**Hand-over note: training robot for vocational schools**

I visited the regional school authority, which buys for all its vocational colleges through one framework tender. They want a collaborative six-axis robot arm with a two-finger gripper, mounted on a cart with its controller. Trainees will program it standing beside it, without a fence. With the neighbouring regions we expect 1,500 a year.

What the tender will ask:

- Payload 5 kg at the tool flange, tool included. Reach 994 mm. Every axis turns at 120°/s or faster.
- Returns to a taught point within 0.05 mm.
- Stops when it touches a person. No single fault may disable that.
- Emergency stops to ISO 13850, one in the trainee's hand and one on the cart.
- Tool flange to ISO 9409-1-50-4-M6, as the colleges own tools for it.
- Handles their practice discs, 40 mm across and 12 mm high, with at least four fixed places for them.
- One person rolls it between rooms. It then stands firm on a bare floor without being bolted down, even if the power fails while the loaded arm is moving fast.
- Parks in a bay 750 mm square, loose cables aside. Complete mass no more than 180 kg, for the lifting platforms.
- Runs from a 230 V wall socket and takes no more than 1,200 W.
- The arm stands beside lathes, so it needs IP65 against coolant and dust. No cable loops along the links.
- College technicians open the controller where the cart stands, without taking the cart apart.

Price decides half the tender points. The authority has about €45,000 per station, so we should build one for under €18,000, controller and gripper included. Processes and suppliers are open.

# The design

**An arm that must not tip its own cart**

Two demands pull against each other: a free-standing cart in a 750 mm bay, and a loaded arm that may lose power at full speed. I settle the arm's geometry first, because it sets the forces.

I take 410 mm from shoulder to elbow, 430 from elbow to wrist and 145 to the flange, with the wrist stepped 130 sideways. The reach is √(985² + 130²) = 993.5 mm, which rounds to the 994 asked. The upper arm could lie in the forearm's plane, but then the two collide as the elbow folds. I hang the upper arm 160 beside the base axis and let the elbow bring the forearm back over it, so the forearm swings past.

At full stretch the payload alone asks 5 × 9.81 × 0.985 = 48 N m of the shoulder. With the links and gripper I estimate 127 N m at J2 and 60 N m at J3.

J2's brake slips at 1.4 × 160 = 224 N m. When it catches the falling arm it turns the cart over its feet and also pushes it sideways, 732 mm above the floor. I estimate 340 N m about the rear feet. Against that stand 126 kg of cart, 20 kg of controller and 30 kg of loaded arm: (126 × 0.26 + 20 × 0.42 + 30 × 0.13) × 9.81 = 442 N m.

That is why the table is 20 mm steel plate, 600 square and 56 kg. In aluminium it would weigh 19 kg and cost 95 N m of that righting moment, and the 347 left would barely hold the feet down. Outriggers would also work, but they leave the bay and trip people. The shelf is 30 mm steel for the same reason: at 15 mm it would cost 27 × 0.26 × 9.81 = 69 N m and leave a margin of only a tenth. Plain plate is the cheapest mass I can buy.

The arm stands 130 behind the table's centre. In the centre it would be steadier by 30 × 0.13 × 9.81 = 38 N m, but the work area in front of its axis would shrink from 430 to 300.

**One drive in three sizes**

A planetary gear with one arc minute of backlash moves the flange 0.29 mm at full reach, so it can't return within 0.05. I use strain wave reducers, bought with their crossed roller bearings. Six different joints would be six sets of tooling and spares; one size for all would make the wrist as thick and heavy as the shoulder. Three sizes, each used twice, serve the cost aim.

| | J1, J2 | J3, J4 | J5, J6 |
|---|---|---|---|
| Ratio | 160 | 120 | 100 |
| Motor × ratio × 0.8 | 179 N m | 72 N m | 24 N m |
| Reducer, lasting | 140 N m | 64 N m | 51 N m |
| Brake at the joint, at most | 224 N m | 108 N m | 50 N m |

J2 has 140 for 127. J3 has 64 for 60, which is thin. Five kilograms held at the finger tips, 164 beyond the flange, would add 8 N m and overrun J3, so by this estimate the full rating ends 80 mm beyond the flange, and the controller is set to cut the payload for longer tools. With the load at the finger tips I estimate 21 N m at J4 and 18 N m at J5, both within their ratings. At 4,000 rpm the large motor turns its joint at 150°/s.

J1's bearing takes J2's torque as tilt: 224 N m when the brake slips, and the sideways push adds about 20. I order the unit with a 24 kN race on a 74 mm roller circle: 24,000 × 0.037 / 3 = 296 N m. It is a special, and I accept that.

To feel a touch I could read motor current, but reducer friction hides small forces. Instead each joint's output passes through a four-spoked torque sensor of hardened 42CrMo4. Opposite spokes form one bridge, so there are two bridges, each with its own 3.3 V regulator, amplifier, encoder, processor and line driver. The controller compares the two and stops the arm if they differ. The large sensor's hub holds by friction: 8 screws × 15.5 kN × 0.15 × 0.021 m = 390 N m against a 229 N m peak.

Every drive is hollow. A ground steel tube, 19.9 outside in the large size, runs through the shaft and carries the wires, so none hangs along the links. Beyond the base, only the gripper's short lead shows. The harness twists along each axis instead of bending round it.

The large drive is more than 125 long and the base only 62 high, so J1 and J2 both sit in the shoulder, and J3 and J4 in the elbow. Base and upper arm hold no motors.

**Housings, covers and cart**

The links are hollow corners with seat rings inside. Milled from solid, most of each block becomes chips, and pressure die casting can't draw a core round the corner. Gravity die casting in A356 round sand cores suits 1,500 a year. Walls are 4 to 6 mm, and milling is kept to seats, rims, lug faces and holes. The base opens downwards and needs no sand core.

Each corner has a slanted opening through which hands and screwdrivers reach the joint. A moulded PC-ABS cap closes it on a soft foam gasket. Lip seals close the gaps between links, and O-rings seal each drive in its seat. The joint seals are moulded to order in three sizes.

Motor housings and end shields are turned in 6061, motor shafts in 42CrMo4 and ground. The tool flange is turned and then milled.

The cart frame is 40 mm slotted profile, sawn and drilled, with bought brackets and levelling castors; a welded frame would need a jig and straightening. The controller is bought. It slides in from the front between shelf and upper rail, and its door stands in front of the frame, so it opens in place. Five milled nests hold the discs.

**Building and serving it**

Each drive is built, run in and calibrated on the bench, then enters its casting from the output side. The base is bolted to J1 from below; upper arm, elbow, forearm, wrist and flange follow. The harness comes in two halves that plug together in the upper arm, so each can be changed by itself. The upper half comes out through the caps; for the lower one the arm must also leave the table, as its socket is wired behind the base plate. The finished arm drops onto two dowels in the table and takes four M8 bolts.

**Where it stands against the brief**

- **Payload:** not shown. With the load's centre 80 mm beyond the flange the estimate takes all of J3's 64 N m, so the links must be weighed and the sum redone before release; above 64, J3 needs a larger drive.
- **Reach:** met, 993.5 mm.
- **Speed:** met by motor and ratio, 150°/s on the slowest axes, unless the tipping test forces a lower limit.
- **Return within 0.05 mm, IP65, stop on contact:** to be tested. That no single fault disables the stop isn't shown: both torque channels end in one controller, whose maker must prove its comparison and cut-off two-channel.
- **Tool flange:** built to the ISO pattern; its 6 mm recess and pilot depths are still to be checked against the standard.
- **Discs:** met with four places. The fifth lies only 160 from the base axis, close to the upper arm, so its approach is to be tested.
- **Bay:** met, 662 × 679 mm over stop button, controller switch and pendant, with the arm turned in.
- **Mass:** to be weighed. It is 174 kg as drawn, only 6 under the limit.
- **Supply:** 230 V met, 1,200 W not shown. Six joints at rated torque and speed give out 1,374 W, so the controller must cap its input at 1,200.
- **Controller access:** met, the door stands 2 mm clear of the frame's front.
- **No cable loops along the links:** met, the harness runs inside the drives.
- **Rolling by one person:** to be tested. The cart weighs 174 kg, its wheels are only 45 mm, and there is no handle but the table's edge, 547 above the floor. If one person can't manage, it needs larger wheels and a push handle.
- **Standing firm:** to be tested. The margin is 102 N m on an estimated 340 at the rear and 99 on 350 at a side, so the controller's speed and acceleration limits belong to this cart. A brake can grip harder than its rating, so J2's is ordered with 0.98 to 1.4 N m. The upper end is what I reckon with here; the lower still holds 157 N m at the joint, against 127. That leaves only 30 N m to slow a falling arm, where the upper end leaves 97, so how far the arm drops when the power fails is to be tested too. The castors' 150 kg rating also needs confirming.
- **Emergency stops:** number and height met. The controller's maker must still prove the stop circuit to ISO 13850, and the yellow background it asks for behind the pendant's button isn't in the model yet. The cart's button stands 625 mm above the floor, on a short post of 5 mm steel bent out past the table's edge. Straight on the rail it would be at 507, and ISO 13850 asks for 600. A higher table would lift it, but would also lift the arm's sideways push and eat the tipping margin. The controller is set to keep the arm off the post. The pendant's button is the one in the hand.
- **Cost:** not costed, so €18,000 isn't shown; all parts and labour must be priced before release. Three drive sizes, cast links, plain steel ballast and a profile frame serve it.

The wiring at J1 bends tightest and is sensitive to cut lengths a few millimetres off, so it gets a twist test before release.

design.py (build123d, millimetres) builds the pieces and their assembly, and ends with product, the parts list, where each made piece names the folder of its shop programs. Its other words: bodies: what moves as one, the first standing still; joins: how the copies of a body hold; joints: a tree, each at 0 in the pose drawn; couples: gears, screws, belts and cables; order: each copy with the way it comes from, and how far; show: about six seconds of the product at work; yearly: how many are made in a year; spec: the ratings, loads, sizes and flows of such a product; drives: what moves each axis; tools: tool points with their payload; harnesses: wires and cables with their ends, holds and runs, cut to length. Part 1 of 3:

FILE: design.py
"""Six-axis collaborative arm (5 kg, 994 mm) with a two-finger gripper, on a training cart with its controller."""
import functools
import math
from collections import defaultdict
from types import SimpleNamespace as Sizes

from build123d import *


# ---------------------------------------------------------------- Axes
SHOULDER_HEIGHT, UPPER_ARM, FOREARM, WRIST_OFFSET, FLANGE_REACH = 185, 410, 430, 130, 145
ARM_OFFSET = 160  # the upper arm stands beside the base axis
ANGLE = {1: 21, 2: -14, 3: -1, 4: 0, 5: -103, 6: -45}
TRAVEL = {1: 200, 2: 180, 3: 317.5, 4: 190, 5: 180, 6: 225}  # each way, the bare arm's; on the cart the controller also keeps it off the table and the stop button's post
SPEED = {1: 150, 2: 150, 3: 180, 4: 225, 5: 225, 6: 225}
GAP = 1  # between two links
SIDE_SEAM, WRIST_SEAM = 92, 64  # where shoulder and elbow, and the forearm, end sideways
SEAT = {1: 92, 2: 84, 3: 79, 4: 89, 5: 44, 6: 75}  # from a link's corner to the seat of each drive

# ---------------------------------------------------------------- Fits and threads
SLIP, PRESS, BOND = 0.03, 0.04, 0.06  # on the diameter
PILOT_PLAY, RING_PLAY, BEARING_FIT = 0.1, 0.3, 0.01  # pilots in castings, moulded rings on their spigots, bearing seats (k5 and H6)
PITCH = {2.5: 0.45, 3: 0.5, 4: 0.7, 5: 0.8, 6: 1, 8: 1.25, 10: 1.5}
TAP_DRILL = {2.5: 2.05, 3: 2.5, 4: 3.3, 5: 4.2, 6: 5, 8: 6.8, 10: 8.5}
CLEAR = {2.5: 2.9, 3: 3.4, 4: 4.5, 5: 5.5, 6: 6.6, 8: 9}
HEAD = {2.5: 4.5, 3: 5.5, 4: 7, 5: 8.5, 6: 10, 8: 13}
KEY = {2.5: 2, 3: 2.5, 4: 3, 5: 4, 6: 5, 8: 6}
DOWEL, DOWEL_LENGTH, DOWEL_IN, DOWEL_SLIP, DOWEL_PRESS = 4, 10, 6, 4.1, 0.02
DIAMOND = {4: Sizes(seat=3, grip=6, head=5.5, land=1.2), 6: Sizes(seat=4, grip=8, head=7.5, land=1.8)}  # diamond pins, by the hole that the head goes into
DIAMOND_PLAY, DIAMOND_FLANK = 0.05, 30

# ---------------------------------------------------------------- Skin
# A link lies in its XY plane. At each corner two round legs meet in a ball; along_x and along_y are their rows (distance, radius).
# full: 2 is a ball, more is squarer. blend: the fillet in the crook. The cap's plane leans by tilt and lies lift from the centre.
# drop: how far the crown falls toward the corner. screws: bearings round the cap.
# bracket: where the harness bracket lies in the cap's opening (along it, below it) and the length of its horn
SQUARE = (45, 135, 225, 315)
CORNER = {
    "Shoulder": Sizes(along_x=((0, 66), (132, 66)), along_y=((0, 66), (120, 66)), full=3.4, drop=7, blend=5, wall=5.5, tilt=45, lift=10, screws=(32, 132, 228, 328), bracket=(-8, -13, 16)),
    "Lower": Sizes(along_x=((0, 66), (70, 58), (140, 52), (214, 50)), along_y=((0, 66), (96, 66)), full=2.1, drop=0, blend=10, wall=6, tilt=18, lift=24, screws=(0, 46, 132, 228, 314), bracket=(29, -19, 16)),
    "Upper": Sizes(along_x=((0, 60), (70, 55), (130, 51), (196, 50)), along_y=((0, 60), (60, 57), (96, 57)), full=2, drop=0, blend=18, wall=6, tilt=24, lift=22, screws=(46, 112, 248, 314), bracket=(24, -19, 70)),
    "Elbow": Sizes(along_x=((0, 60), (92, 57), (128, 55)), along_y=((0, 60), (80, 57), (120, 57)), full=2, drop=0, blend=10, wall=6, tilt=45, lift=10, screws=SQUARE, bracket=(-6, -13, 16)),
    "Forearm": Sizes(along_x=((0, 54), (70, 46), (130, 42), (230, 49), (310, 55), (340, 56)), along_y=((0, 54), (62, 48), (88, 48)), full=2, drop=0, blend=18, wall=5, tilt=48, lift=5, screws=SQUARE, bracket=(24, -3, 16)),
    "Wrist": Sizes(along_x=((0, 53), (70, 45), (100, 44)), along_y=((0, 53), (62, 48), (88, 48)), full=2, drop=0, blend=20, wall=4, tilt=42, lift=8, screws=SQUARE, bracket=(-10, -12, 16)),
}
SECTION_STEP, SECTION_POINTS = 4, 24
CAP_WALL, CAP_SCREW, CAP_BOSS, CAP_WELL, CAP_INSET, CAP_LUG, CAP_THREAD = 2.5, 3, 9.6, 6.4, 6.5, 12, 8
GASKET, GASKET_GAP, GASKET_WIDTH, CAP_COLLAR = 2, 1.2, 3.6, 5.8  # soft closed-cell EPDM of 60 kPa, which the cap can hold down between its screws; collars on the cap bear on the casting and set the squeeze
GATE, GATE_AT = 2.6, 7  # the pip that takes the gate stands on a rib, clear of gasket and lug
BRACKET, BRACKET_LENGTH, BRACKET_WIDTH, HORN, HORN_HEAD, TIE_AT = 3, 76, 9, 5, 3, 7  # TIE_AT: from the horn's tip
BRACKET_SCREWS, BRACKET_EARTH, BRACKET_LUG, BRACKET_SPOT, BRACKET_THREAD = [(0, -34), (0, 34)], [(0, 22)], 10, 12, 6
EARTH_THREAD, LOCK_WASHER, SEAL_WASHER = 6, 1.2, 1
LENS_LENGTH, LENS_WIDTH, LENS_PLAY, LENS_LEVEL, LAMP_LEVEL, LAMP_POSTS = 64, 8, 0.2, 36, 50, 24
# Green rings: from and to along their axis, the radius at each end, and the spigot that they sit on.
RING = {
    1: Sizes(start=48, end=77, r0=61, r1=66, spigot=117, grip=6),
    4: Sizes(start=92, end=118, r0=57, r1=55.2, spigot=109, grip=6),
    6: Sizes(start=70, end=88, r0=45, r1=43.2, spigot=85, grip=5),
}
RING_WALL = 2.5

# ---------------------------------------------------------------- Drives
# A drive's origin is its seat in the casting; +z is the motor end, -z the output.
FLANGE, SHIELD, THIN, STANDOFF, SMALL = 5, 3, 4, 6, 2.5  # THIN: width of shaft bearings and seal
BOARD, BOARD_HOLE, BOARD_FLAT, BOARD_THICK, BOARD_CIRCLE = 56, 21, 21, 1.6, 44
BOARD_PLUG, BOARD_PLUG_ANGLE, BOARD_MOUTH = 22.5, 120, 240  # the board is open on one side, and slides off the tube toward the cap
BUS_PINS = ["+24V", "GND", "A", "B", "SCREEN"]
TORQUE_PINS = ["+3V3_A", "TORQUE_A", "GND", "GND", "TORQUE_B", "+3V3_B"]  # each channel has its own three wires, and the grounds keep the two apart
# Code wheels have 32 pole pairs of 1.5, and 31 beside them; a chip reads from 0.4, and the other wheel's field has died out on the way
WHEEL_SIZE, WHEEL_THICK, WHEEL_READ, WHEEL_GAP, CHIP_HEIGHT, SET_SCREW = 35, 4, 13.48, 0.4, 0.9, 2
GAUGE, GAUGE_PITCH, GAUGE_HOLE, AMPLIFIER_THICK, AMPLIFIER_TAB, AMPLIFIER_PLAY = 0.3, 1.27, 0.6, 0.8, 2.5, 0.4
SPRING, BUSH_WALL, BUSH_MOUTH, TUBE_WALL, TUBE_LIP = 1, 0.6, 2.5, 1, 1  # SPRING: the wave spring as fitted
SEAL_WIDTH, PILOT, SPOKES, SPOT_FACE = 6, 6, 4, 1
CORD, GROOVE, GROOVE_DEPTH = 1.5, (3, 5), 1.2  # the O-ring on the housing's pilot, squeezed by a fifth
TUBE_GAP, CAM_LAND, TUBE_GROUND = 0.5, 10, 0.1  # the shaft's bore narrows under the cam; the tube is ground to a seal's h11
# The grease room is shut by a lip seal outside the shaft, a lip seal in the cam's nose that runs on the tube,
# an O-ring in the toothed ring's face, and an O-ring between the tube and the output ring
TUBE_SEAL, CAM_WEB, CAM_NOSE = 8, 1.5, 6  # TUBE_SEAL: its outside, over the tube's
FACE_GROOVE, TUBE_CORD, TUBE_GLAND, HUB_SPIGOT = 2, 2.5, 3.4, 2  # both O-rings are squeezed by a fifth


def polar(radius, angle):
    return radius * math.cos(math.radians(angle)), radius * math.sin(math.radians(angle))


def circle(diameter, count, first=None):
    """Places on a bolt circle; they straddle the x axis unless the first angle is given."""
    return [polar(diameter / 2, (180 / count if first is None else first) + 360 * k / count) for k in range(count)]


BOARD_SCREWS = circle(BOARD_CIRCLE, 3)


def drive(**sizes):
    """One size of joint, with the levels and hole patterns that follow from its catalogue parts."""
    d = Sizes(**sizes)
    d.spline_z = -FLANGE - d.spline
    d.output_z = -FLANGE - d.length
    d.face_z = d.output_z - d.sensor
    d.stator_z = -FLANGE + 2 * THIN + SPRING
    d.stack_z = d.stator_z + d.turns
    d.rear_z = d.stack_z + d.stack + d.turns + 2.5
    d.brake_z = d.rear_z + SHIELD
    d.back_z = d.brake_z + d.brake_length
    d.board_z = d.back_z + STANDOFF
    d.tail_z = d.back_z + 3.5
    d.ring_z = d.board_z + BOARD_THICK + CHIP_HEIGHT + WHEEL_GAP
    d.end_z = d.ring_z + WHEEL_THICK + 0.1
    d.track, d.tube_bore = d.tube - TUBE_GROUND, d.tube - 2 * TUBE_WALL
    d.tube_seat, d.tube_seal, d.hub_bore = d.track - DOWEL_PRESS, d.tube + TUBE_SEAL, d.tube + 4
    d.bearing, d.pilot, d.spigot, d.seal = d.shaft + 7, d.housing + 2, d.pitch + 5, d.body + 10
    d.pilot_ring, d.face_ring, d.tube_ring = (d.pilot - 2 * CORD, CORD), (d.spigot + 5, CORD), (d.tube - 0.5, TUBE_CORD)  # O-rings: bore and cord
    d.window = d.link_circle - 2 * d.link_m - 1
    d.terminal_x = d.stator / 2 - 4
    d.mount_holes, d.case_holes = circle(d.mount_circle, d.mount_n), circle(d.mount_circle, 2, 0)
    d.hub_holes, d.link_holes = circle(d.hub_circle, d.hub_n), circle(d.link_circle, d.link_n)
    d.shield_holes, d.brake_holes = circle((d.housing + d.stator) / 2, 4), circle(d.brake - 6, 3, 80)
    d.mount_dowel, d.link_dowel = circle(d.mount_circle, 1, 360 / d.mount_n), circle(d.link_circle, 1, 180)
    d.hub_dowels, d.lands = circle(d.hub_circle, 2, 0), (d.hub - 0.5, d.hub + 2 * d.slot + 0.5)
    d.mount_thread = d.mount_screw - FLANGE - d.spline + 1
    d.spot = d.link_circle + HEAD[d.link_m] + 2
    d.rated = min(round(d.torque * d.ratio * 0.8), d.lasting)  # what the motor gives, or what the reducer bears for long
    return d


# rollers: the circle of the output bearing's rollers; roller: their size; tilt: the moment that it may carry, a third of its static rating times the circle's radius.
LARGE = drive(size=25, ratio=160, lasting=140, peak=229, seat=16, flange=111, body=90, length=46, spline=10, pitch=64, race=16, rollers=74, roller=7, tilt=295, gear_grams=1700,
              mount_circle=100, mount_n=8, mount_m=5, mount_screw=25, hub_circle=42, hub_n=8, hub_m=6, hub_screw=20,
              sensor=10, hub=52, slot=6.5, spoke=8, link_circle=76, link_n=8, link_m=5, link_screw=16, web=8,
              housing=82, stator=70, air=44, stack=20, turns=4, torque=1.4, amps=2.2, motor_grams=390,
              shaft=30, bore=24, tube=20, brake=71, brake_length=16, holds=1.4, brake_grams=380)
MEDIUM = drive(size=20, ratio=120, lasting=64, peak=113, seat=16, flange=93, body=72, length=38, spline=10, pitch=52, race=13, rollers=56, roller=5, tilt=91, gear_grams=980,
               mount_circle=82, mount_n=6, mount_m=5, mount_screw=25, hub_circle=32, hub_n=8, hub_m=5, hub_screw=16,
               sensor=9, hub=41, slot=5.5, spoke=6, link_circle=63, link_n=6, link_m=5, link_screw=14, web=7,
               housing=70, stator=60, air=38, stack=16, turns=3.5, torque=0.75, amps=1.5, motor_grams=250,
               shaft=25, bore=20.5, tube=19, brake=60, brake_length=16, holds=0.9, brake_grams=270)
SLIM = drive(size=17, ratio=100, lasting=51, peak=70, seat=12, flange=79, body=63, length=37, spline=8, pitch=44, race=12, rollers=48, roller=5, tilt=64, gear_grams=680,
             mount_circle=71, mount_n=6, mount_m=4, mount_screw=20, hub_circle=27, hub_n=6, hub_m=4, hub_screw=14,
             sensor=8, hub=36, slot=5.5, spoke=4, link_circle=55, link_n=8, link_m=3, link_screw=12, web=6,
             housing=60, stator=50, air=31, stack=9, turns=3.5, torque=0.3, amps=0.7, motor_grams=100,
             shaft=20, bore=16.5, tube=15, brake=50, brake_length=12, holds=0.5, brake_grams=130)
DRIVE = {1: LARGE, 2: LARGE, 3: MEDIUM, 4: MEDIUM, 5: SLIM, 6: SLIM}

# ---------------------------------------------------------------- Base, flange and gripper
BASE_FOOT, BASE_NECK, BASE_TOP, BASE_WALL, BASE_PLATE = 154, 121, 62, 5, 3
BASE_BOLTS, BASE_PAD, BASE_POCKET, BASE_LEDGE = circle(140, 4), 10, 15, 10
BASE_PIN, BASE_PIN_LENGTH, BASE_PINS, PLATE_SCREWS = 6, 20, circle(136, 2, 0), [polar(68, a) for a in (18, 162, 270)]
PIN_HOLE, PIN_SLOT, PIN_LEAD = BASE_PIN + SLIP, 7, 0.5  # one dowel slips into a hole, the other into a slot that lies along their line
BOX_WIDTH, BOX_REACH, BOX_TOP, INLET, INLET_HEIGHT, INLET_WALL, BASE_THREAD = 64, 98, 46, 26, 24, 9, 6.5
INLET_FLANGE, INLET_BARREL, INLET_SCREWS = 33.3, 30.2, circle(27 * math.sqrt(2), 4)  # MIL-DTL-38999 series III, shell 17
SLEEVE, SOCKET_LEVEL = 86, 130
TOOL_PILOT, TOOL_RECESS, TOOL_PIN, TOOL_STEP, TOOL_DEPTH = 63, 31.5, 6, 6, 6  # ISO 9409-1-50-4-M6
TOOL_HOLES, TOOL_DOWEL, TOOL_THREAD = circle(50, 4), circle(50, 1, 0), 10  # ISO 9409-1-50-4-M6
TOOL_Z, SOCKET_Z, CHAMBER, CHAMBER_DEPTH = SEAT[6] - FLANGE_REACH, SEAT[6] - SOCKET_LEVEL, 40, 12
ADAPTER, ADAPTER_THICK, GRIPPER_HOLES = 80, 14, [(x, y) for x in (-12, 12) for y in (-32, 32)]
COLLAR, GRIPPER_LENGTH, GRIPPER_TOP, GRIPPER_TIP = 22, 100, (68, 48), (56, 40)
JAW, JAW_HEIGHT, STROKE = 19, 6, 10
PINION = 6  # between the two racks
FINGER_LENGTH, FINGER_WIDTH, FINGER_FACE, FINGER_OUT, FINGER_SCREWS = 44, 24, 4, 13, [(-3, -4), (-3, 4)]

# ---------------------------------------------------------------- Cart
PROFILE, POST_AT, CASTOR, POST_LENGTH = 40, 260, 72, 455
RAIL_LENGTH = 2 * POST_AT - PROFILE
SLOT, LIP, SLOT_DEPTH, RAIL_THREAD, POST_THREAD, POST_WELL = 8.2, 4.3, 12.2, 22, 15, 13  # 40 x 40 profile, slot 8
# Table and shelf are of steel. With the loaded arm upright the cart rights with 440 N m about its rear feet and 450 about those at a side;
# J2's brake, falling at full speed, overturns with 340 and 350
TABLE_SIDE, TABLE_THICK, TABLE_CORNER, TABLE_THREAD = 600, 20, 12, 10
SUNK_HEAD = {3: 6.72, 8: 17.92}  # ISO 10642
TABLE = CASTOR + POST_LENGTH + TABLE_THICK
POSTS = [(x * POST_AT, y * POST_AT) for y in (-1, 1) for x in (-1, 1)]
ROBOT_Y = 130
SHELF, SHELF_LIP, SHELF_WIDTH, SHELF_DEPTH = 30, 3, RAIL_LENGTH - 4, RAIL_LENGTH - 4 + 2 * PROFILE  # a steel plate that hangs between the rails on two lips
SHELF_SCREWS = [(x, y) for y in (-POST_AT, POST_AT) for x in (-222, 222)]  # beside the controller
CABINET, CABINET_AT = (410, 277, 370), (0, -TABLE_SIDE / 2)  # its door stands in front of the frame, and opens there
CABINET_FEET = [(x, y) for x in (-170, 170) for y in (80, 240)]
SHELF_HOLES = SHELF_SCREWS + [(x + CABINET_AT[0], y + CABINET_AT[1]) for x, y in CABINET_FEET]
GUSSET_WIDTH, GUSSET_WALL = 28, 5
GUSSET = {"Gusset": (40, 24), "Front gusset": (30, 19)}  # leg and hole; those at the front clear the controller by 5
WHEEL, TRAIL = 45, 36
STEM, STEM_LENGTH, STEM_THREAD = 10, 15, 18  # the castor's stem ends under the lower rail's screw
LATCH_SCREWS, RAIL_SCREWS = (38, 58), (-231, -213, 213, 231)
STOP_SCREWS, STOP_Y, STOP_DEPTH, TABLE_EARTH = (-44, 44), -184, 30, [(-110, 290)]
STOP_WALL, STOP_UNDER, STOP_OUT, STOP_RISE = 5, 16, 24, 118  # the post passes under the table and its edge by 4, and lifts the button to 625 above the floor
PENDANT, HOLDER_SCREWS, HOLDER_DROP, HOLDER_LIP, HOLDER_THICK = (260, 180, 50), (-60, 60), 235, 25, 2
NEST, NEST_THICK, NEST_DEPTH, NEST_LEAD, NEST_SCREWS, PUCK, PUCK_HEIGHT = 56, 8, 3, 1, [(-21, -21), (21, 21)], 40, 12
NESTS = [(-245, -195), (-175, -195), (4, -30), (78, -110), (258, 50)]
FILLED = (0, 2, 4)

UP, OVER = (Align.CENTER, Align.CENTER, Align.MIN), Rot(180, 0, 0)


def frame(origin, z, x):
    return Location(Plane(origin, x_dir=x, z_dir=z))


# Where each link stands.
X, Y, Z = Vector(1, 0, 0), Vector(0, 1, 0), Vector(0, 0, 1)
BASE_AT = Pos(0, ROBOT_Y, TABLE)
AXIS_1 = BASE_AT * Pos(0, 0, SHOULDER_HEIGHT) * Rot(0, 0, ANGLE[1] - 90)
AXIS_2 = AXIS_1 * Rot(0, ANGLE[2], 0)
AXIS_3 = AXIS_2 * Pos(0, 0, UPPER_ARM) * Rot(0, -ANGLE[3], 0)
AXIS_4 = AXIS_3 * Pos(FOREARM, 0, 0) * Rot(-ANGLE[4], 0, 0)
SHOULDER_AT = AXIS_1 * frame((0, 0, 0), -X, -Z)
ARM_AT = AXIS_2 * frame((0, -ARM_OFFSET, 0), -X, Z)
ARM_TOP = Pos(UPPER_ARM, 0, 0) * Rot(0, 180, 0)
ELBOW_AT = AXIS_3 * frame((0, 0, 0), -Z, X)
FOREARM_AT = AXIS_4 * frame((0, 0, 0), Z, -X)
WRIST_AT = AXIS_4 * Pos(0, -WRIST_OFFSET, 0) * Rot(0, -ANGLE[5], 0)
FLANGE_AT = WRIST_AT * Rot(-ANGLE[6], 0, 0) * frame((SEAT[6], 0, 0), -X, Y)
LINK_AT = [BASE_AT, SHOULDER_AT, ARM_AT, ELBOW_AT, FOREARM_AT, WRIST_AT, FLANGE_AT]
LINK = ["frame", "shoulder", "upper arm", "elbow", "forearm", "wrist", "flange"]

# Each joint: the link that houses its drive and the seat there; the link on its output and the same place in that link; where each of them ends.
PLUGS_OUT = Rot(0, 0, -BOARD_PLUG_ANGLE / 2)
JOINT = {
    1: Sizes(house=1, seat=frame((SEAT[1], 0, 0), -X, -Y), mouth=SEAT[1] - SHOULDER_HEIGHT + RING[1].end + GAP,
             driven=0, socket=frame((0, 0, SHOULDER_HEIGHT - SEAT[1]), Z, X), rim=BASE_TOP - SHOULDER_HEIGHT + SEAT[1]),
    2: Sizes(house=1, seat=frame((0, SEAT[2], 0), -Y, -X), mouth=SEAT[2] - SIDE_SEAM,
             driven=2, socket=frame((0, ARM_OFFSET - SEAT[2], 0), Y, -X), rim=SEAT[2] - SIDE_SEAM - GAP),
    3: Sizes(house=3, seat=frame((0, SEAT[3], 0), -Y, -X), mouth=SEAT[3] - SIDE_SEAM,
             driven=2, socket=frame((UPPER_ARM, ARM_OFFSET - SEAT[3], 0), Y, X), rim=SEAT[3] - SIDE_SEAM - GAP),
    4: Sizes(house=3, seat=frame((SEAT[4], 0, 0), -X, -Y), mouth=SEAT[4] - RING[4].start - RING[4].grip,
             driven=4, socket=frame((FOREARM - SEAT[4], 0, 0), X, Y), rim=SEAT[4] - RING[4].end - GAP),
    5: Sizes(house=4, seat=frame((0, SEAT[5], 0), -Y, X), mouth=SEAT[5] - WRIST_SEAM,
             driven=5, socket=frame((0, WRIST_OFFSET - SEAT[5], 0), Y, -X), rim=SEAT[5] - WRIST_SEAM - GAP),
    6: Sizes(house=5, seat=frame((SEAT[6], 0, 0), -X, -Y), mouth=0,
             driven=6, socket=Location(), rim=SEAT[6] - RING[6].end - GAP),
}
BASE_ROOF = SHOULDER_HEIGHT - SEAT[1] + LARGE.face_z - LARGE.web
EARTH, SADDLE_SCREW, SADDLE_REACH, SADDLE_FOOT, SADDLE_HEIGHT = [(42, 0)], [(0, 43)], 7, 2.5, 5  # tapped through the base's web, inside the sensor's pilot
TOOL_MOUNT_AT = frame((-10, 0, SLIM.face_z - CHAMBER_DEPTH), Z, Y)

# Where the outer cables leave their plugs and glands.
BASE_PLUG_TAIL, TOOL_PLUG_TAIL, STOP_TAIL = Pos(0, 0, 76), frame((0, -14, 18.5), -Y, X), frame((0, -31, STOP_DEPTH / 2), -Y, X)
GRIPPER_TAIL, PENDANT_TAIL, GLAND = frame((6, -ADAPTER / 2 - 12, 12), X, Z), frame((110, -30, 25), -Y, X), 25


# ================================================================ Sketches and features that several pieces share
def broken(points):
    """An outline with its chamfers: a point (u, v, c) loses c along both of its edges."""
    out = []
    for k, p in enumerate(points):
        if len(p) == 2:
            out.append(p)
            continue
        for q in (points[k - 1], points[(k + 1) % len(points)]):
            share = p[2] / math.dist(p[:2], q[:2])
            out.append((p[0] + (q[0] - p[0]) * share, p[1] + (q[1] - p[1]) * share))
    return out


def outline(points, plane=Plane.XZ):
    return Face(Wire.make_polygon([plane.from_local_coords(p) for p in broken(points)]))


def turned(points, place=Location()):
    """A half section (radius, z), revolved."""
    return place * Solid.revolve(outline(points), 360, Axis.Z)


def band(bore, outside, z0, z1):
    return [(bore / 2, z0), (outside / 2, z0), (outside / 2, z1), (bore / 2, z1)]


def pins(places, diameter, z0, z1, place=Location()):
    return [place * Solid.make_cylinder(diameter / 2, abs(z1 - z0), Plane((x, y, min(z0, z1)))) for x, y in places]


def blind(places, m, z0, z1, place=Location()):
    """Tapped holes from z0 to z1, drilled two pitches deeper."""
    end = z1 + math.copysign(2 * PITCH[m], z1 - z0)
    hole = [(0, z0), (m / 2, z0), (m / 2, z1), (TAP_DRILL[m] / 2, z1), (TAP_DRILL[m] / 2, end), (0, end)]
    return [turned(hole, place * Pos(x, y)) for x, y in places]


def block(x0, x1, y0, y1, z0, z1):
    return Solid.make_box(x1 - x0, y1 - y0, z1 - z0, Plane((x0, y0, z0)))


def beyond(place, z, way=1, reach=130):
    """What lies past level z of a frame."""
    return place * block(-reach, reach, -reach, reach, *sorted((z, z + way * reach)))


def rounded(width, depth, radius, place=Location()):
    face = Face.make_rect(width, depth)
    return place * face.fillet_2d(radius, face.vertices())


def tongue(x, y, width, z, length=40):
    """A face with a round end at x, y that runs outward from there."""
    r = width / 2
    edges = [Edge.make_three_point_arc((0, r), (-r, 0), (0, -r)), *Wire.make_polygon([(0, -r), (length, -r), (length, r), (0, r)], close=False).edges()]
    return Pos(x, y, z) * Rot(0, 0, math.degrees(math.atan2(y, x))) * Face(Wire(edges))


def cut(*tools):
    add(list(tools), mode=Mode.SUBTRACT)


# ================================================================ The skin
@functools.cache
def slopes(rows):
    rates = [(b[1] - a[1]) / (b[0] - a[0]) for a, b in zip(rows, rows[1:])]
    return [0, *(2 * p * q / (p + q) if p * q > 0 else 0 for p, q in zip(rates, rates[1:])), 0]


def leg_radius(rows, s):
    """A leg's radius at distance s, on a smooth curve through its rows."""
    s = min(max(s, 0), rows[-1][0])
    k = max(i for i in range(len(rows) - 1) if rows[i][0] <= s)
    (s0, r0), (s1, r1), (m0, m1) = rows[k], rows[k + 1], slopes(rows)[k:k + 2]
    t = (s - s0) / (s1 - s0)
    return r0 + (r1 - r0) * t * t * (3 - 2 * t) + (s1 - s0) * t * (1 - t) * (m0 * (1 - t) - m1 * t)


def proud(c, x, y, z):
    """How far a point stands outside a corner's two legs, their ball and the fillet between them."""
    ball = c.along_x[0][1]
    if x < 0:
        x *= ball / (ball - c.drop * math.cos(math.pi / 2 * min(max(y / SIDE_SEAM, 0), 1)) ** 2)
    if x < 0 and y < 0:
        return math.hypot(((-x) ** c.full + (-y) ** c.full) ** (1 / c.full), z) - ball
    a, b = math.hypot(min(x, 0), y, z) - leg_radius(c.along_x, x), math.hypot(x, min(y, 0), z) - leg_radius(c.along_y, y)
    blend = c.blend * min(max(x + y, 1) / (2 * ball), 1) ** 1.5
    return min(a, b) - max(blend - abs(a - b), 0) ** 2 / (4 * blend)


def to_skin(c, start, way, wall=0):
    """The distance from start, along way, to the surface that lies wall under the skin."""
    (x, y, z), (u, v, w), far = start, way, c.along_x[0][1]
    while abs(off := proud(c, x + u * far, y + v * far, z + w * far) + wall) > 0.002:
        far -= off
    return far


def arches(c, wall):
    """Half sections from the end of one leg round to the end of the other: square at the ends, fanning to a mitre at the corner."""
    legs = []
    for rows, along, across in ((c.along_y, Y, X), (c.along_x, X, Y)):
        length, leg = rows[-1][0], []
        count = round(length / SECTION_STEP)
        for s in (length * i / count for i in range(count + 1)):
            inward = (across + along * (math.exp(s / length - 0.75 * s / rows[0][1]) * (1 - s / length))).normalized()
            ways = [inward * u + Z * v for u, v in (polar(1, 180 * k / SECTION_POINTS) for k in range(SECTION_POINTS + 1))]
            leg.append([along * s + way * to_skin(c, along * s, way, wall) for way in ways])
        legs.append(leg)
    return legs[0][:0:-1] + legs[1]


CORNERS = {1: {"Shoulder": Location()}, 2: {"Lower": Location(), "Upper": ARM_TOP}, 3: {"Elbow": Location()}, 4: {"Forearm": Location()}, 5: {"Wrist": Location()}}
LINK_OF = {name: link for link, corners in CORNERS.items() for name in corners}


@functools.cache
def skin(link, wall=0):
    """A link's outer body, lofted through its arches; with a wall, the room inside."""
    first, *second = (arches(CORNER[name], wall) for name in CORNERS[link])
    rows = first + [[Vector(UPPER_ARM - p.X, p.Y, p.Z) for p in arch] for corner in second for arch in corner[-2::-1]]
    top = Face.make_surface_from_array_of_points(rows, tol=0.1, min_deg=3)
    ends = [Face(Wire([edge, edge.mirror(Plane.XY)])) for edge in top.edges().sort_by(Axis.Z)[2:]]
    return Solid(Shell([top, top.mirror(Plane.XY), *ends]))


def opening(name):
    """The slanted face that a corner's cap is screwed to, in the corner's frame."""
    c = CORNER[name]
    out = Vector(*polar(1, 270 - c.tilt))
    return Plane(out * c.lift, x_dir=polar(1, -c.tilt), z_dir=out)


def rim_at(name):
    return CORNERS[LINK_OF[name]][name] * Location(opening(name))


def cap_at(name):
    return rim_at(name) * Pos(0, 0, GASKET_GAP)


def rim_radius(name, angle, level=0):
    face, (u, v) = opening(name), polar(1, angle)
    return to_skin(CORNER[name], face.origin + face.z_dir * level, face.x_dir * u + face.y_dir * v)


@functools.cache
def cap_screws(name):
    """Each screw stands as near the rim as its well allows."""
    places = (polar(min(rim_radius(name, a) - CAP_INSET, rim_radius(name, a, 7) - CAP_WELL / 2), a) for a in CORNER[name].screws)
    return [(round(x), round(y)) for x, y in places]


# ================================================================ Cast links
def seat_profile(n, stock=0):
    """The bores that take a drive: room for its flange, and the pilot."""
    d, mouth = DRIVE[n], JOINT[n].mouth
    wide, pilot = d.flange / 2 + 1 - stock, d.pilot / 2 - stock
    entry = [(wide + 0.5, mouth - 10), (wide + 0.5, mouth), (wide, mouth + 0.5), (wide, -stock)] if mouth else [(pilot + 0.6, -10)]
    return [(0, mouth - 10), *entry, (pilot + 0.6, -stock), (pilot, 0.6 - stock), (pilot, d.seat + 1), (0, d.seat + 1)]


def seal_z(n):
    return min(JOINT[n].rim, DRIVE[n].spline_z - DRIVE[n].mount_m - 1.5)


def socket_steps(n, stock=0):
    """The bores that take a drive's output, from the rim to the floor: room for the screw heads, seal seat, relief and pilot."""
    d, rim, lip = DRIVE[n], JOINT[n].rim + stock, seal_z(n) + stock
    wide, seal, relief, pilot, floor = d.flange / 2 + 1 - stock, d.seal / 2 - stock, d.body / 2 + 2 - stock, d.body / 2 - stock, d.face_z + stock
    entry = [(wide, rim, 0.5), (wide, lip)] if lip < rim else []
    return [*entry, (seal, lip, 0.5), (seal, lip - SEAL_WIDTH), (relief, lip - SEAL_WIDTH), (relief, floor + PILOT), (pilot, floor + PILOT, 0.5), (pilot, floor)]


def socket_profile(n, stock=0):
    d, steps = DRIVE[n], socket_steps(n, stock)
    (r, rim, _), window, under = steps[0], d.window / 2 - stock, d.face_z - d.web - 3
    back = [(window, under)] if stock else [(window, d.face_z - d.web), (d.spot / 2, d.face_z - d.web), (d.spot / 2, under)]  # faced for the screw heads
    return [(0, rim + 8), (r + 1, rim + 8), (r + 1, rim), *steps, (window, d.face_z + stock), *back, (0, under)]


def seats(link):
    return [n for n, j in JOINT.items() if j.house == link]


def sockets(link):
    return [n for n, j in JOINT.items() if j.driven == link]


def neck_radius(link, place, z):
    """The skin's radius round a joint's axis."""
    centre = (place * Pos(0, 0, z)).position
    name, corner = min(CORNERS[link].items(), key=lambda item: (item[1].position - centre).length)
    return to_skin(CORNER[name], (corner.inverse() * Pos(centre)).position, Z)


def bracket_at(name):
    """The face of the two lugs that a harness bracket is screwed to, which looks out of the cap's opening."""
    x, z, _ = CORNER[name].bracket
    return rim_at(name) * Pos(x, 0, z)


def bracket_lug(y):
    """It stands on the side wall, and tapers the way that the core box opens."""
    tip = frame((0, y - math.copysign(BRACKET_WIDTH / 2, y), (SPOT_FACE - BRACKET_LUG) / 2), Y * y, X)
    return tip * Solid.extrude_taper(rounded(BRACKET_WIDTH, BRACKET_LUG + SPOT_FACE, 1.5), Z * 36, -2)


@functools.cache
def room(link):
    """The hollow of a link, less what is cast into it: seat rings, output cups, and lugs for the cap and the harness bracket."""
    with BuildPart() as hollow:
        add(skin(link, CORNER[next(iter(CORNERS[link]))].wall))
        for n in seats(link):
            wide, haunch = neck_radius(link, JOINT[n].seat, DRIVE[n].seat) + 1, 0 if DRIVE[n] is SLIM else 9
            ring = DRIVE[n].seat
            back = [(wide, ring + haunch), (wide - haunch, ring)] if haunch else [(wide, ring)]
            cut(turned([(0, -80), (wide, -80), *back, (0, ring)], JOINT[n].seat))
        for n in sockets(link):
            d, lip = DRIVE[n], seal_z(n)
            wide, cup, under = neck_radius(link, JOINT[n].socket, lip - 6) + 2, d.body / 2 + 6, d.face_z - d.web - SPOT_FACE
            cut(turned([(0, 60), (wide, 60), (wide, lip - 6), (cup + 5, lip - 6), (cup, lip - 11), (cup, under, 2), (0, under)], JOINT[n].socket))
        for name in CORNERS[link]:
            cut(*(rim_at(name) * Solid.extrude(tongue(x, y, CAP_BOSS, -CAP_LUG), Z * (CAP_LUG + 4)) for x, y in cap_screws(name)))
            cut(*(bracket_at(name) * bracket_lug(y) for _, y in BRACKET_SCREWS))
    return max(hollow.solids(), key=lambda solid: solid.volume)


def trims(link, stock=0):
    """What lies past a link's machined faces."""
    return [*(beyond(JOINT[n].seat, JOINT[n].mouth - stock, -1, 75) for n in seats(link)),
            *(beyond(JOINT[n].socket, JOINT[n].rim + stock, 1, 75) for n in sockets(link)),
            *(beyond(rim_at(name), stock) for name in CORNERS[link])]


def socket_holes(n):
    d, place = DRIVE[n], JOINT[n].socket
    under = d.face_z - d.web - 1
    return [*pins(d.link_holes, CLEAR[d.link_m], d.face_z, under, place), *pins(d.link_dowel, DOWEL_SLIP, d.face_z, under, place)]


def cast_link(link):
    with BuildPart() as casting:
        add(skin(link))
        cut(*trims(link))
        cut(room(link))
        for n in seats(link):
            d, place = DRIVE[n], JOINT[n].seat * PLUGS_OUT
            cut(turned(seat_profile(n), place))
            cut(*blind(d.mount_holes, d.mount_m, 0, d.mount_thread, place), *pins(d.mount_dowel, DOWEL - DOWEL_PRESS, 0, DOWEL_IN + 1, place))
            if n in (4, 6):
                mouth, r = JOINT[n].mouth, RING[n].spigot / 2
                cut(turned([(r - 1.5, mouth - 1), (r, mouth + 0.5), (r, mouth + RING[n].grip), (r + 6, mouth + RING[n].grip), (r + 6, mouth - 1)], place))
        for n in sockets(link):
            cut(turned(socket_profile(n), JOINT[n].socket))
            cut(*socket_holes(n))
        for name in CORNERS[link]:
            cut(*blind(cap_screws(name), CAP_SCREW, 0, -CAP_THREAD, rim_at(name)))
            extrude(rounded(BRACKET_SPOT + 2, BRACKET_LENGTH + 4, BRACKET_SPOT / 2, bracket_at(name)), 4, mode=Mode.SUBTRACT)
            cut(*blind(BRACKET_SCREWS, 3, 0, -BRACKET_THREAD, bracket_at(name)))
    return casting.part


def make_shoulder():
    return cast_link(1)


def make_upper_arm():
    return cast_link(2)


def make_elbow():
    return cast_link(3)


def make_forearm():
    return cast_link(4)


def make_wrist():
    return cast_link(5)


def bracket_outline(horn):
    """A bar with a horn; the tie goes round the horn's neck, and its head keeps the tie on."""
    w, end, neck = BRACKET_WIDTH / 2, BRACKET_LENGTH / 2, HORN / 2
    half = [(-w, end, 1.5), (w, end, 1.5), (w, neck, 1), (horn - HORN_HEAD, neck), (horn - HORN_HEAD, w, 0.8), (horn, w, 1.5)]
    return broken(half + [(x, -y, *c) for x, y, *c in half[::-1]])


def make_bracket(name):
    with BuildPart() as bracket:
        extrude(outline(bracket_outline(CORNER[name].bracket[2]), Plane.XY), BRACKET, dir=Z)
        cut(*pins(BRACKET_SCREWS, CLEAR[3], 0, BRACKET), *pins(BRACKET_EARTH * (name != "Upper"), 4, 0, BRACKET))
    return bracket.part


def base_outside(stock=0):
    """The cone with its bolt pockets, and the connector box behind it."""
    foot, neck, spigot, step, low = BASE_FOOT / 2, BASE_NECK / 2, RING[1].spigot / 2, RING[1].start, BASE_PLATE - stock
    top = [(neck - 0.5, BASE_TOP + stock)] if stock else [(spigot, step), (spigot, BASE_TOP, 0.5)]
    with BuildPart() as outside:
        revolve(outline([(0, low), (foot, low), (foot - 0.2, BASE_PAD - 1), (neck + 6, 28), (neck, step), *top, (0, BASE_TOP + stock)]), Axis.Z)
        fillet([e for e in outside.edges().filter_by(GeomType.CIRCLE) if abs(e.radius - neck - 6) < 0.01], 120)
        with BuildPart() as box:
            extrude(rounded(BOX_WIDTH, 50, 8, Pos(0, BOX_REACH - 22, low)), BOX_TOP - low, taper=2)
            fillet(box.edges().group_by(Axis.Z)[-1], 4)
        for x, y in BASE_BOLTS:
            extrude(tongue(x, y, BASE_POCKET, BASE_PAD, 15), step - BASE_PAD, taper=-1.5, mode=Mode.SUBTRACT)
    return outside.part


def base_hollow(stock=0):
    """The room under the base's web, in which the harness turns to the connector."""
    roof, wide = BASE_ROOF - stock, BASE_FOOT / 2 - BASE_WALL
    cup, peak = LARGE.body / 2 + 6, RING[1].start - 6
    with BuildPart() as hollow:
        revolve(outline([(0, -2), (wide + 1, -2), (wide - 10.5, BASE_ROOF), (cup + 6.5, peak, 1.5), (0, peak)]), Axis.Z)
        extrude(rounded(BOX_WIDTH - 2 * BASE_WALL, 60, 5, Pos(0, BOX_REACH - INLET_WALL - 30, -2)), BOX_TOP - BASE_WALL + 2, taper=2)
        cut(turned([(0, roof), (cup - 2 - stock, roof), (cup, BASE_ROOF + 2), (cup + 1, peak + 1), (0, peak + 1)]))
        for x, y in BASE_BOLTS:
            extrude(tongue(x, y, BASE_POCKET + 2 * BASE_WALL, -3, 15), peak + 4, taper=-2, mode=Mode.SUBTRACT)
        for places, width in ((BASE_PINS, BASE_PIN + 7), (PLATE_SCREWS, 8)):
            for x, y in places:
                extrude(tongue(x, y, width, -3, 15), peak, taper=-2, mode=Mode.SUBTRACT)
    return hollow.part


INLET_AT, INLET_EARTH = frame((0, BOX_REACH, INLET_HEIGHT), Y, X), [(-23, 0)]


def make_base():
    with BuildPart() as base:
        add(base_outside())
        cut(base_hollow(), beyond(INLET_AT, 0))
        cut(turned(socket_profile(1), JOINT[1].socket))
        cut(*socket_holes(1), *pins(BASE_BOLTS, CLEAR[8], 0, BASE_PAD), *pins(EARTH, 4, BASE_ROOF, BASE_ROOF + LARGE.web))
        cut(*pins([(0, 0)], INLET, 0, -INLET_WALL - 2, INLET_AT), *blind(INLET_SCREWS, 3, 0, -BASE_THREAD, INLET_AT), *blind(INLET_EARTH, 4, 0, -EARTH_THREAD, INLET_AT))
        with BuildSketch(Plane.XY.offset(BASE_PLATE)) as locating:
            with Locations(BASE_PINS[0]):
                Circle(PIN_HOLE / 2)
            with Locations(BASE_PINS[1]):
                SlotOverall(PIN_SLOT, PIN_HOLE)
        extrude(amount=BASE_PAD + 1 - BASE_PLATE, mode=Mode.SUBTRACT)
        chamfer([edge for edge in base.edges().filter_by_position(Axis.Z, 0, BASE_PLATE + PIN_LEAD) if edge.distance_to(locating.sketch) < SLIP], PIN_LEAD)
        cut(*blind(PLATE_SCREWS, 3, BASE_PLATE, BASE_PLATE + BASE_THREAD), *pins(SADDLE_SCREW, 3, BASE_ROOF, BASE_ROOF + LARGE.web))
    return base.part


def make_base_plate():
    with BuildPart() as plate:
        with BuildSketch():
            Circle(BASE_FOOT / 2)
            with Locations((0, BOX_REACH + BASE_LEDGE - 25)):
                RectangleRounded(BOX_WIDTH, 50, 6)
        extrude(amount=BASE_PLATE)
        cut(*pins(BASE_BOLTS, CLEAR[8], 0, BASE_PLATE), *pins(BASE_PINS, CLEAR[BASE_PIN], 0, BASE_PLATE))
        with Locations([Pos(x, y) * OVER for x, y in PLATE_SCREWS]):
            CounterSinkHole(CLEAR[3] / 2, SUNK_HEAD[3] / 2, counter_sink_angle=90)
    return plate.part


# ================================================================ Caps, gaskets, rings and the status light
def cap_skin(name, wall=0):
    return cap_at(name).inverse() * skin(LINK_OF[name], wall)


def lens_plug(play=0):
    """The tapered window in the shoulder cap."""
    return Solid.extrude_taper(rounded(LENS_LENGTH - play, LENS_WIDTH - play, 3, Pos(0, 0, LENS_LEVEL)), Z * 30, -4)


def cap_wells(name):
    hole, well = CLEAR[CAP_SCREW] / 2, CAP_WELL / 2
    section = [(0, 0), (hole, 0), (hole + 0.05, CAP_WALL), (well, CAP_WALL), (well + 0.6, 45), (0, 45)]
    return [turned(section, Pos(x, y)) for x, y in cap_screws(name)] + ([lens_plug()] if name == "Shoulder" else [])


@functools.cache
def cap_outside(name):
    with BuildPart() as dome:
        add(cap_skin(name))
        add(beyond(Location(), 0), mode=Mode.INTERSECT)
        cut(*cap_wells(name))
    return dome.part


def gate_at(name):
    x, y = cap_screws(name)[0]
    return Pos(x, y) * Rot(0, 0, CORNER[name].screws[0]) * Pos(-GATE_AT, 0)


@functools.cache
def cap_inside(name):
    with BuildPart() as hollow:
        add(cap_skin(name, CAP_WALL))
        add(beyond(Location(), -1), mode=Mode.INTERSECT)
        cut(*(turned([(0, -2), (CAP_BOSS / 2, -2), (CAP_BOSS / 2 + 0.7, 46), (0, 46)], Pos(x, y)) for x, y in cap_screws(name)))
        cut(gate_at(name) * Solid.extrude_taper(tongue(0, 0, GATE + 0.2, 0, GATE_AT), Z * 46, -0.6))
    return hollow.part


def cap_collars(name):
    return [turned(band(CLEAR[CAP_SCREW], CAP_COLLAR, -GASKET_GAP, 0), Pos(x, y)) for x, y in cap_screws(name)]


def make_cap(name):
    with BuildPart() as cap:
        add(cap_outside(name))
        cut(cap_inside(name))
        add(cap_collars(name) + pins([(0, 0)], GATE, -GASKET_GAP, 0, gate_at(name)))
    return cap.part


def make_gasket(name):
    def loop(inset):
        return Face(Wire([Edge.make_spline([polar(rim_radius(name, a, GASKET_GAP) - inset, a) for a in range(0, 360, 10)], periodic=True)]))

    with BuildPart() as gasket:
        with BuildSketch():
            add(loop(-1))
            add(loop(GASKET_WIDTH), mode=Mode.SUBTRACT)
            add([tongue(x, y, CAP_BOSS, 0) for x, y in cap_screws(name)])
            add(loop(0.1), mode=Mode.INTERSECT)
            with Locations(cap_screws(name)):
                Circle(CAP_COLLAR / 2, mode=Mode.SUBTRACT)
        extrude(amount=GASKET)
    return gasket.part


def lens_posts():
    return [turned([(0, LAMP_LEVEL), (1.4, LAMP_LEVEL), (1.7, LAMP_LEVEL + 12), (0, LAMP_LEVEL + 12)], Pos(x, 0)) for x in (-LAMP_POSTS / 2, LAMP_POSTS / 2)]


def make_status_lens():
    with BuildPart() as lens:
        add(lens_plug(LENS_PLAY))
        cut(cap_skin("Shoulder", CAP_WALL))
        add(lens_posts())
        add(cap_skin("Shoulder"), mode=Mode.INTERSECT)
    return lens.part


def make_status_lamp():
    with BuildPart() as lamp:
        add([block(-16, 16, -5, 5, -1.6, 0), block(-4.6, 4.6, -2.9, 2.9, -7, -1.6)])
        cut(block(-4, 4, -2.3, 2.3, -7, -2.5))
        with GridLocations(6, 0, 3, 1):
            Box(3.5, 2.8, 1.8, align=UP)
    return lamp.part


def ring_profile(n):
    g = RING[n]
    bore, length = (g.spigot + RING_PLAY) / 2, g.end - g.start
    draft = math.copysign(0.06, g.r1 - g.r0)
    return [(bore + max(-draft, 0), 0), (g.r0, 0), (g.r1, length), (g.r1 - RING_WALL, length), (bore + max(draft, 0), g.grip)]


def make_green_ring(n):
    with BuildPart() as ring:
        revolve(outline(ring_profile(n)), Axis.Z)
    return ring.part

# ================================================================ A drive's made pieces
def housing_profile(d):
    front, bearing, stator = -FLANGE - 2, d.bearing / 2, d.stator / 2
    spigot, pilot = (d.spigot - SLIP) / 2, (d.pilot - PILOT_PLAY) / 2
    return [(bearing, front, 0.4), (spigot, front, 0.4), (spigot, -FLANGE), (d.flange / 2, -FLANGE, 0.4), (d.flange / 2, 0, 0.4), (pilot, 0), (pilot, 7),
            (d.housing / 2, 9), (d.housing / 2, d.rear_z, 0.3), (stator, d.rear_z, 0.3), (stator, d.stack_z), (stator - 1, d.stack_z),
            (stator - 1, d.stator_z - 1), (bearing, d.stator_z - 1, 0.4), (bearing, front + THIN + 1), (bearing - 1.5, front + THIN + 1),
            (bearing - 1.5, front + THIN), (bearing, front + THIN)]


def make_motor_housing(d):
    with BuildPart() as housing:
        revolve(outline(housing_profile(d)), Axis.Z)
        revolve(outline(band(d.pilot - 2 * GROOVE_DEPTH, d.pilot, *GROOVE)), Axis.Z, mode=Mode.SUBTRACT)
        cut(*pins(d.mount_holes, CLEAR[d.mount_m], -FLANGE, 0), *pins(d.case_holes, 3, -FLANGE, 0), *pins(d.mount_dowel, DOWEL_SLIP, -FLANGE, 0))
        cut(*blind(d.shield_holes, SMALL, d.rear_z, d.rear_z - 6))
    return housing.part


def shield_profile(d):
    """The rear bearing locates the shaft: its outer ring is shut in between this lip and the brake's spigot."""
    z, bearing, pilot = d.rear_z, (d.bearing + BEARING_FIT) / 2, (d.stator - SLIP) / 2
    return [(bearing - 1.5, z - 3), (bearing + 2, z - 3), (bearing + 2, z - 1.5), (pilot, z - 1.5, 0.3), (pilot, z), (d.housing / 2, z),
            (d.housing / 2, d.brake_z, 0.3), (bearing, d.brake_z, 0.3), (bearing, z - THIN / 2), (bearing - 1.5, z - THIN / 2)]


NOTCH = 15  # lets the stator's socket through the shield


def make_end_shield(d):
    with BuildPart() as shield:
        revolve(outline(shield_profile(d)), Axis.Z)
        extrude(rounded(30, NOTCH, 2.5, Pos(d.terminal_x + 14, 0, d.rear_z - 2)), 6, mode=Mode.SUBTRACT)
        cut(*pins(d.shield_holes, CLEAR[SMALL], d.rear_z, d.brake_z), *pins(d.brake_holes, SMALL, d.rear_z - 1.5, d.brake_z))
    return shield.part


def shaft_profile(d):
    bore, land, journal, end = d.bore / 2, (d.tube + TUBE_GAP) / 2, (d.shaft + BEARING_FIT) / 2, (d.shaft - 1 + PRESS) / 2
    tip, cam, first, collar, tail = d.spline_z, -FLANGE - 3, d.stator_z - 1, d.stack_z + d.stack, d.tail_z
    rear, hub = d.rear_z - THIN / 2, d.rear_z + THIN / 2 - 0.2  # the brake's hub holds the rear bearing against its shoulder
    return [(land, tip), (end, tip, 0.4), (end, cam), (journal, cam, 0.2), (journal, first), (journal + 1, first, 0.3), (journal + 1, collar),
            (journal + 2.5, collar), (journal + 2.5, collar + 2), (journal + 1, collar + 2), (journal + 1, rear), (journal, rear),
            (journal, hub, 0.2), (end, hub), (end, tail, 0.4), (bore, tail), (bore, tip + CAM_LAND + 1), (land, tip + CAM_LAND)]


def make_motor_shaft(d):
    with BuildPart() as shaft:
        revolve(outline(shaft_profile(d)), Axis.Z)
    return shaft.part


def sensor_profile(d):
    """The spokes taper from the hub's face to the rim, which clears the bearing, so that their roots have no notch."""
    bore, seat, rim, spigot = d.tube_bore / 2, d.tube_seat / 2, (d.body - PILOT_PLAY) / 2, (d.hub_bore - SLIP) / 2
    return [(bore, d.face_z), (rim, d.face_z, 0.5), (rim, d.output_z - 1, 0.3), (d.hub / 2 + d.slot, d.output_z - 1), (d.hub / 2 - 0.5, d.output_z), (spigot, d.output_z),
            (spigot, d.output_z + HUB_SPIGOT, 0.4), (seat, d.output_z + HUB_SPIGOT, 0.4), (seat, d.face_z + TUBE_LIP), (bore, d.face_z + TUBE_LIP)]


def sensor_slots(d):
    """The radius of the windows between the spokes, and the angles of their round ends."""
    radius = (d.hub + d.slot) / 2
    half = math.degrees(math.asin((d.spoke + d.slot) / 2 / radius))
    return radius, [(360 * k / SPOKES + half, 360 * (k + 1) / SPOKES - half) for k in range(SPOKES)]


def make_torque_sensor(d):
    radius, windows = sensor_slots(d)
    with BuildPart() as sensor:
        revolve(outline(sensor_profile(d)), Axis.Z)
        with BuildSketch(Plane.XY.offset(d.face_z)):
            for start, end in windows:
                SlotArc(Edge.make_circle(radius, start_angle=start, end_angle=end), d.slot)
        extrude(amount=d.sensor, mode=Mode.SUBTRACT)
        revolve(outline(band(*d.lands, d.face_z, d.face_z + GAUGE)), Axis.Z, mode=Mode.SUBTRACT)  # the gauges lie flush with the hub
        cut(*pins(d.hub_holes, CLEAR[d.hub_m], d.face_z, d.output_z), *pins(d.link_holes, d.link_m, d.face_z, d.output_z), *pins(d.link_dowel, DOWEL - DOWEL_PRESS, d.face_z, d.output_z))
        cut(*pins(d.hub_dowels, DIAMOND[DOWEL].seat, d.face_z, d.output_z))
    return sensor.part


def tube_profile(d, diameter):
    return [(d.tube_bore / 2, d.face_z + TUBE_LIP, 0.35), (diameter / 2, d.face_z + TUBE_LIP, 0.3), (diameter / 2, d.end_z, 0.3), (d.tube_bore / 2, d.end_z, 0.35)]


def make_cable_tube(d):
    with BuildPart() as tube:
        revolve(outline(tube_profile(d, d.track)), Axis.Z)
    return tube.part


def make_sensor_board():
    with BuildPart() as board:
        revolve(outline(band(BOARD_HOLE, BOARD, 0, BOARD_THICK)), Axis.Z)
        cut(block(BOARD_FLAT, BOARD, -BOARD, BOARD, 0, BOARD_THICK), *pins(BOARD_SCREWS, 2.7, 0, BOARD_THICK))
        cut(Rot(0, 0, BOARD_MOUTH) * block(0, BOARD, -BOARD_HOLE / 2, BOARD_HOLE / 2, 0, BOARD_THICK))
    return board.part


def amplifier_sizes(d):
    """Bore, outside, and the notches round the hub's screws. The tabs between the notches are glued to the hub."""
    return d.hub - 2 * AMPLIFIER_TAB, d.hub + 2 * (d.slot - AMPLIFIER_PLAY), HEAD[d.hub_m] + 2 * AMPLIFIER_PLAY


GAUGE_LEADS = [(0, k * GAUGE_PITCH) for k in (-1, 0, 1)]


def make_amplifier_board(d):
    bore, outside, notch = amplifier_sizes(d)
    with BuildPart() as board:
        with BuildSketch():
            Circle(outside / 2)
            Circle(bore / 2, mode=Mode.SUBTRACT)
            with Locations(d.hub_holes):
                Circle(notch / 2, mode=Mode.SUBTRACT)
            with PolarLocations(sensor_slots(d)[0], SPOKES), Locations(GAUGE_LEADS):
                Circle(GAUGE_HOLE / 2, mode=Mode.SUBTRACT)
        extrude(amount=AMPLIFIER_THICK)
    return board.part


# ================================================================ A drive's bought pieces
def make_ring(bore, outside, width):
    """Washers and the rotor."""
    with BuildPart() as ring:
        revolve(outline(band(bore, outside, 0, width)), Axis.Z)
    return ring.part


def wheel_screws(d):
    """Where the set screws of the motor's and the output's code wheel bear, on the shaft and on the tube."""
    return [frame((size / 2, 0, z), X, Z) for size, z in ((d.shaft - 1 + PRESS, d.tail_z - 1.3), (d.track, d.ring_z + WHEEL_THICK - 1.6))]


def make_motor_wheel(d):
    bore, lip, r, face = (d.shaft - 1 + PRESS + SLIP) / 2, d.tube / 2 + 0.4, WHEEL_SIZE / 2, d.board_z - CHIP_HEIGHT - WHEEL_GAP
    with BuildPart() as wheel:
        revolve(outline([(bore, d.back_z + 0.5), (r, d.back_z + 0.5), (r, face), (lip, face), (lip, d.tail_z), (bore, d.tail_z)]), Axis.Z)
        cut(*pins([(0, 0)], SET_SCREW, -1, r, wheel_screws(d)[0]))
    return wheel.part


def make_output_wheel(d):
    with BuildPart() as wheel:
        revolve(outline(band(d.track + SLIP, WHEEL_SIZE, d.ring_z, d.ring_z + WHEEL_THICK)), Axis.Z)
        cut(*pins([(0, 0)], SET_SCREW, -1, WHEEL_SIZE / 2, wheel_screws(d)[1]))
    return wheel.part


def make_tube_bush(d):
    """The wires run over its round mouth, and touch no steel edge."""
    seat = d.tube_bore / 2
    bore = seat - BUSH_WALL
    with BuildPart() as bush:
        revolve(outline([(bore, -5), (seat, -5, 0.3), (seat, 0), (d.tube / 2 + 1, 0), (d.tube / 2 + 1, BUSH_MOUTH), (bore, BUSH_MOUTH)]), Axis.Z)
        fillet(bush.edges().filter_by(GeomType.CIRCLE).group_by(Axis.Z)[-1].sort_by(SortBy.RADIUS)[0], BUSH_MOUTH - 0.1)
    return bush.part


def make_o_ring(bore, cord):
    with BuildPart() as ring:
        revolve(outline([(r, z, 0.3 * cord) for r, z in band(bore, bore + 2 * cord, -cord / 2, cord / 2)]), Axis.Z)
    return ring.part


def make_bearing_ring(d, outer):
    race, seat = (d.shaft / 2 + 1.33, d.bearing / 2) if outer else (d.shaft / 2 + 1.3, d.shaft / 2)
    with BuildPart() as ring:
        revolve(outline([(seat, 0), (race, 0), (race, 1), (race + 1, 2), (race, 3), (race, THIN), (seat, THIN)]), Axis.Z)
    return ring.part


def make_lip_seal(bore, outside, width):
    r, big = bore / 2, outside / 2
    with BuildPart() as seal:
        revolve(outline([(r + 0.8, 0), (big, 0), (big, width), (big - 1, width), (big - 1, 1.2), (r + 1.6, 1.2), (r + 1, width - 0.6), (r, width - 0.6), (r, width - 1.4)]), Axis.Z)
    return seal.part


def make_circular_spline(d):
    teeth, groove = d.pitch / 2 + 0.1, sum(d.face_ring)
    with BuildPart() as ring:
        revolve(outline([(teeth, d.spline_z), (d.flange / 2, d.spline_z, 0.4), (d.flange / 2, -FLANGE, 0.4), (d.spigot / 2, -FLANGE, 0.3), (d.spigot / 2, -FLANGE - 2.3), (teeth, -FLANGE - 2.3)]), Axis.Z)
        revolve(outline(band(groove - FACE_GROOVE, groove + FACE_GROOVE, -FLANGE - GROOVE_DEPTH, -FLANGE)), Axis.Z, mode=Mode.SUBTRACT)
        cut(*pins(d.mount_holes, CLEAR[d.mount_m], d.spline_z, -FLANGE), *pins(d.case_holes, CLEAR[3], d.spline_z, -FLANGE))
    return ring.part


def raceway(d, play):
    r, middle, vee = d.rollers / 2 + play, d.output_z + d.race / 2, d.roller / math.sqrt(2)
    return [(r, d.output_z + 0.5), (r, middle - vee), (r + vee, middle), (r, middle + vee), (r, d.output_z + d.race)]


def make_roller_outer_ring(d):
    with BuildPart() as ring:
        revolve(outline([*raceway(d, 0.04), (d.pitch / 2 + 4, d.spline_z), (d.body / 2, d.spline_z), (d.body / 2, d.output_z + 0.5, 0.8)]), Axis.Z)
    return ring.part


def make_roller_inner_ring(d):
    """Its bore takes the sensor's spigot, and behind that the tube's O-ring."""
    bore, neck, gland = d.hub_bore / 2, (d.tube + TUBE_GAP) / 2, d.output_z + HUB_SPIGOT + TUBE_GLAND
    with BuildPart() as ring:
        revolve(outline([(bore, d.output_z, 0.5), (d.rollers / 2 - 0.5, d.output_z), *raceway(d, 0), (neck, d.output_z + d.race), (neck, gland), (bore, gland)]), Axis.Z)
        cut(*pins(d.hub_holes, d.hub_m, d.output_z, d.output_z + d.race - 2), *pins(d.hub_dowels, DOWEL, d.output_z, d.output_z + DOWEL_IN))
    return ring.part


def make_flexspline(d):
    r, floor, lip, bore, boss = d.pitch / 2, d.output_z + d.race, -FLANGE - 3, d.hub_bore / 2, d.pitch / 3
    with BuildPart() as cup:
        revolve(outline([(bore, floor), (boss, floor), (boss, floor + 2), (r - 0.4, floor + 2, 1), (r - 0.4, d.spline_z), (r, d.spline_z), (r, lip), (r - 1, lip),
                         (r - 1, floor + 2.6, 0.7), (boss, floor + 2.6), (boss, floor + 5), (bore, floor + 5)]), Axis.Z)
    return cup.part


def make_wave_generator(d):
    """Its nose reaches into the cup, and seats the tube's seal."""
    bore, r, z0, z1 = (d.shaft - 1) / 2, d.pitch / 2 - 1.1, d.spline_z, -FLANGE - 3
    seat, web, nose = d.tube_seal / 2, z0 - CAM_WEB, z0 - CAM_NOSE
    with BuildPart() as cam:
        revolve(outline([(bore, z0 - 0.3), (seat - 2, z0 - 0.3), (seat - 2, web), (seat, web), (seat, nose, 0.4), (seat + 2.5, nose, 0.4), (seat + 2.5, z0),
                         (r, z0, 0.3), (r, z1, 0.3), (bore, z1, 0.15)]), Axis.Z)
        for z in (z0, z1 - 1):
            revolve(outline(band(2 * r - 11, 2 * r - 3, z, z + 1)), Axis.Z, mode=Mode.SUBTRACT)
    return cam.part


def motor_socket(d):
    return d.terminal_x + 4.4, 0, d.brake_z + 10


def brake_socket(d):
    return d.terminal_x + 2.2, 10.8, d.brake_z + 10


def make_stator(d):
    x, _, top = motor_socket(d)
    with BuildPart() as stator:
        revolve(outline(band(d.air, d.stator - BOND, d.stack_z, d.stack_z + d.stack)), Axis.Z)
        with Locations((0, 0, d.stator_z)), PolarLocations((d.air + d.stator - 2) / 4, 12):
            Box((d.stator - d.air) / 2 - 4, d.air / 4.2, d.stack + 2 * d.turns, align=UP)
        add([block(x - 4, x - 1.6, -4, 4, d.stack_z + d.stack, top - 8), block(x - 4.2, x + 4.2, -4.2, 4.2, top - 8, top)])
        cut(block(x - 3.5, x + 3.5, -3.5, 3.5, top - 6, top))  # Micro-Fit 3.0, 2 x 2, 600 V
    return stator.part


def make_brake_body(d):
    x, y, top = brake_socket(d)
    with BuildPart() as brake:
        revolve(outline(band(d.shaft + 4.5, d.brake, d.brake_z, d.back_z)), Axis.Z)
        revolve(outline(band(d.shaft, d.brake - 11, d.brake_z + 1.4, d.brake_z + 3.6)), Axis.Z, mode=Mode.SUBTRACT)
        revolve(outline(band(d.shaft + 4.5, d.bearing - SLIP, d.rear_z + THIN / 2, d.brake_z)), Axis.Z)
        cut(block(d.terminal_x, d.brake, -d.brake, d.brake, d.brake_z, d.back_z))
        add(block(x - 3.4, x + 2.9, y - 3.5, y + 3.5, top - 7, top))
        cut(block(x - 2.3, x + 2.3, y - 3, y + 3, top - 4.5, d.back_z))
        cut(*pins(d.brake_holes, CLEAR[SMALL], d.brake_z, d.back_z), *pins(BOARD_SCREWS, SMALL, d.back_z, d.back_z - 6))
    return brake.part


def brake_spline(d, z, play=0):
    """The disc slides on the hub's six splines, and finds its own place in the brake."""
    with BuildSketch(Plane.XY.offset(z)) as spline:
        Circle((d.shaft + 2.4 + play) / 2)
        for angle in (0, 60, 120):
            Rectangle(d.shaft + 3.8 + play, 3 + play, rotation=angle)
    return spline.sketch
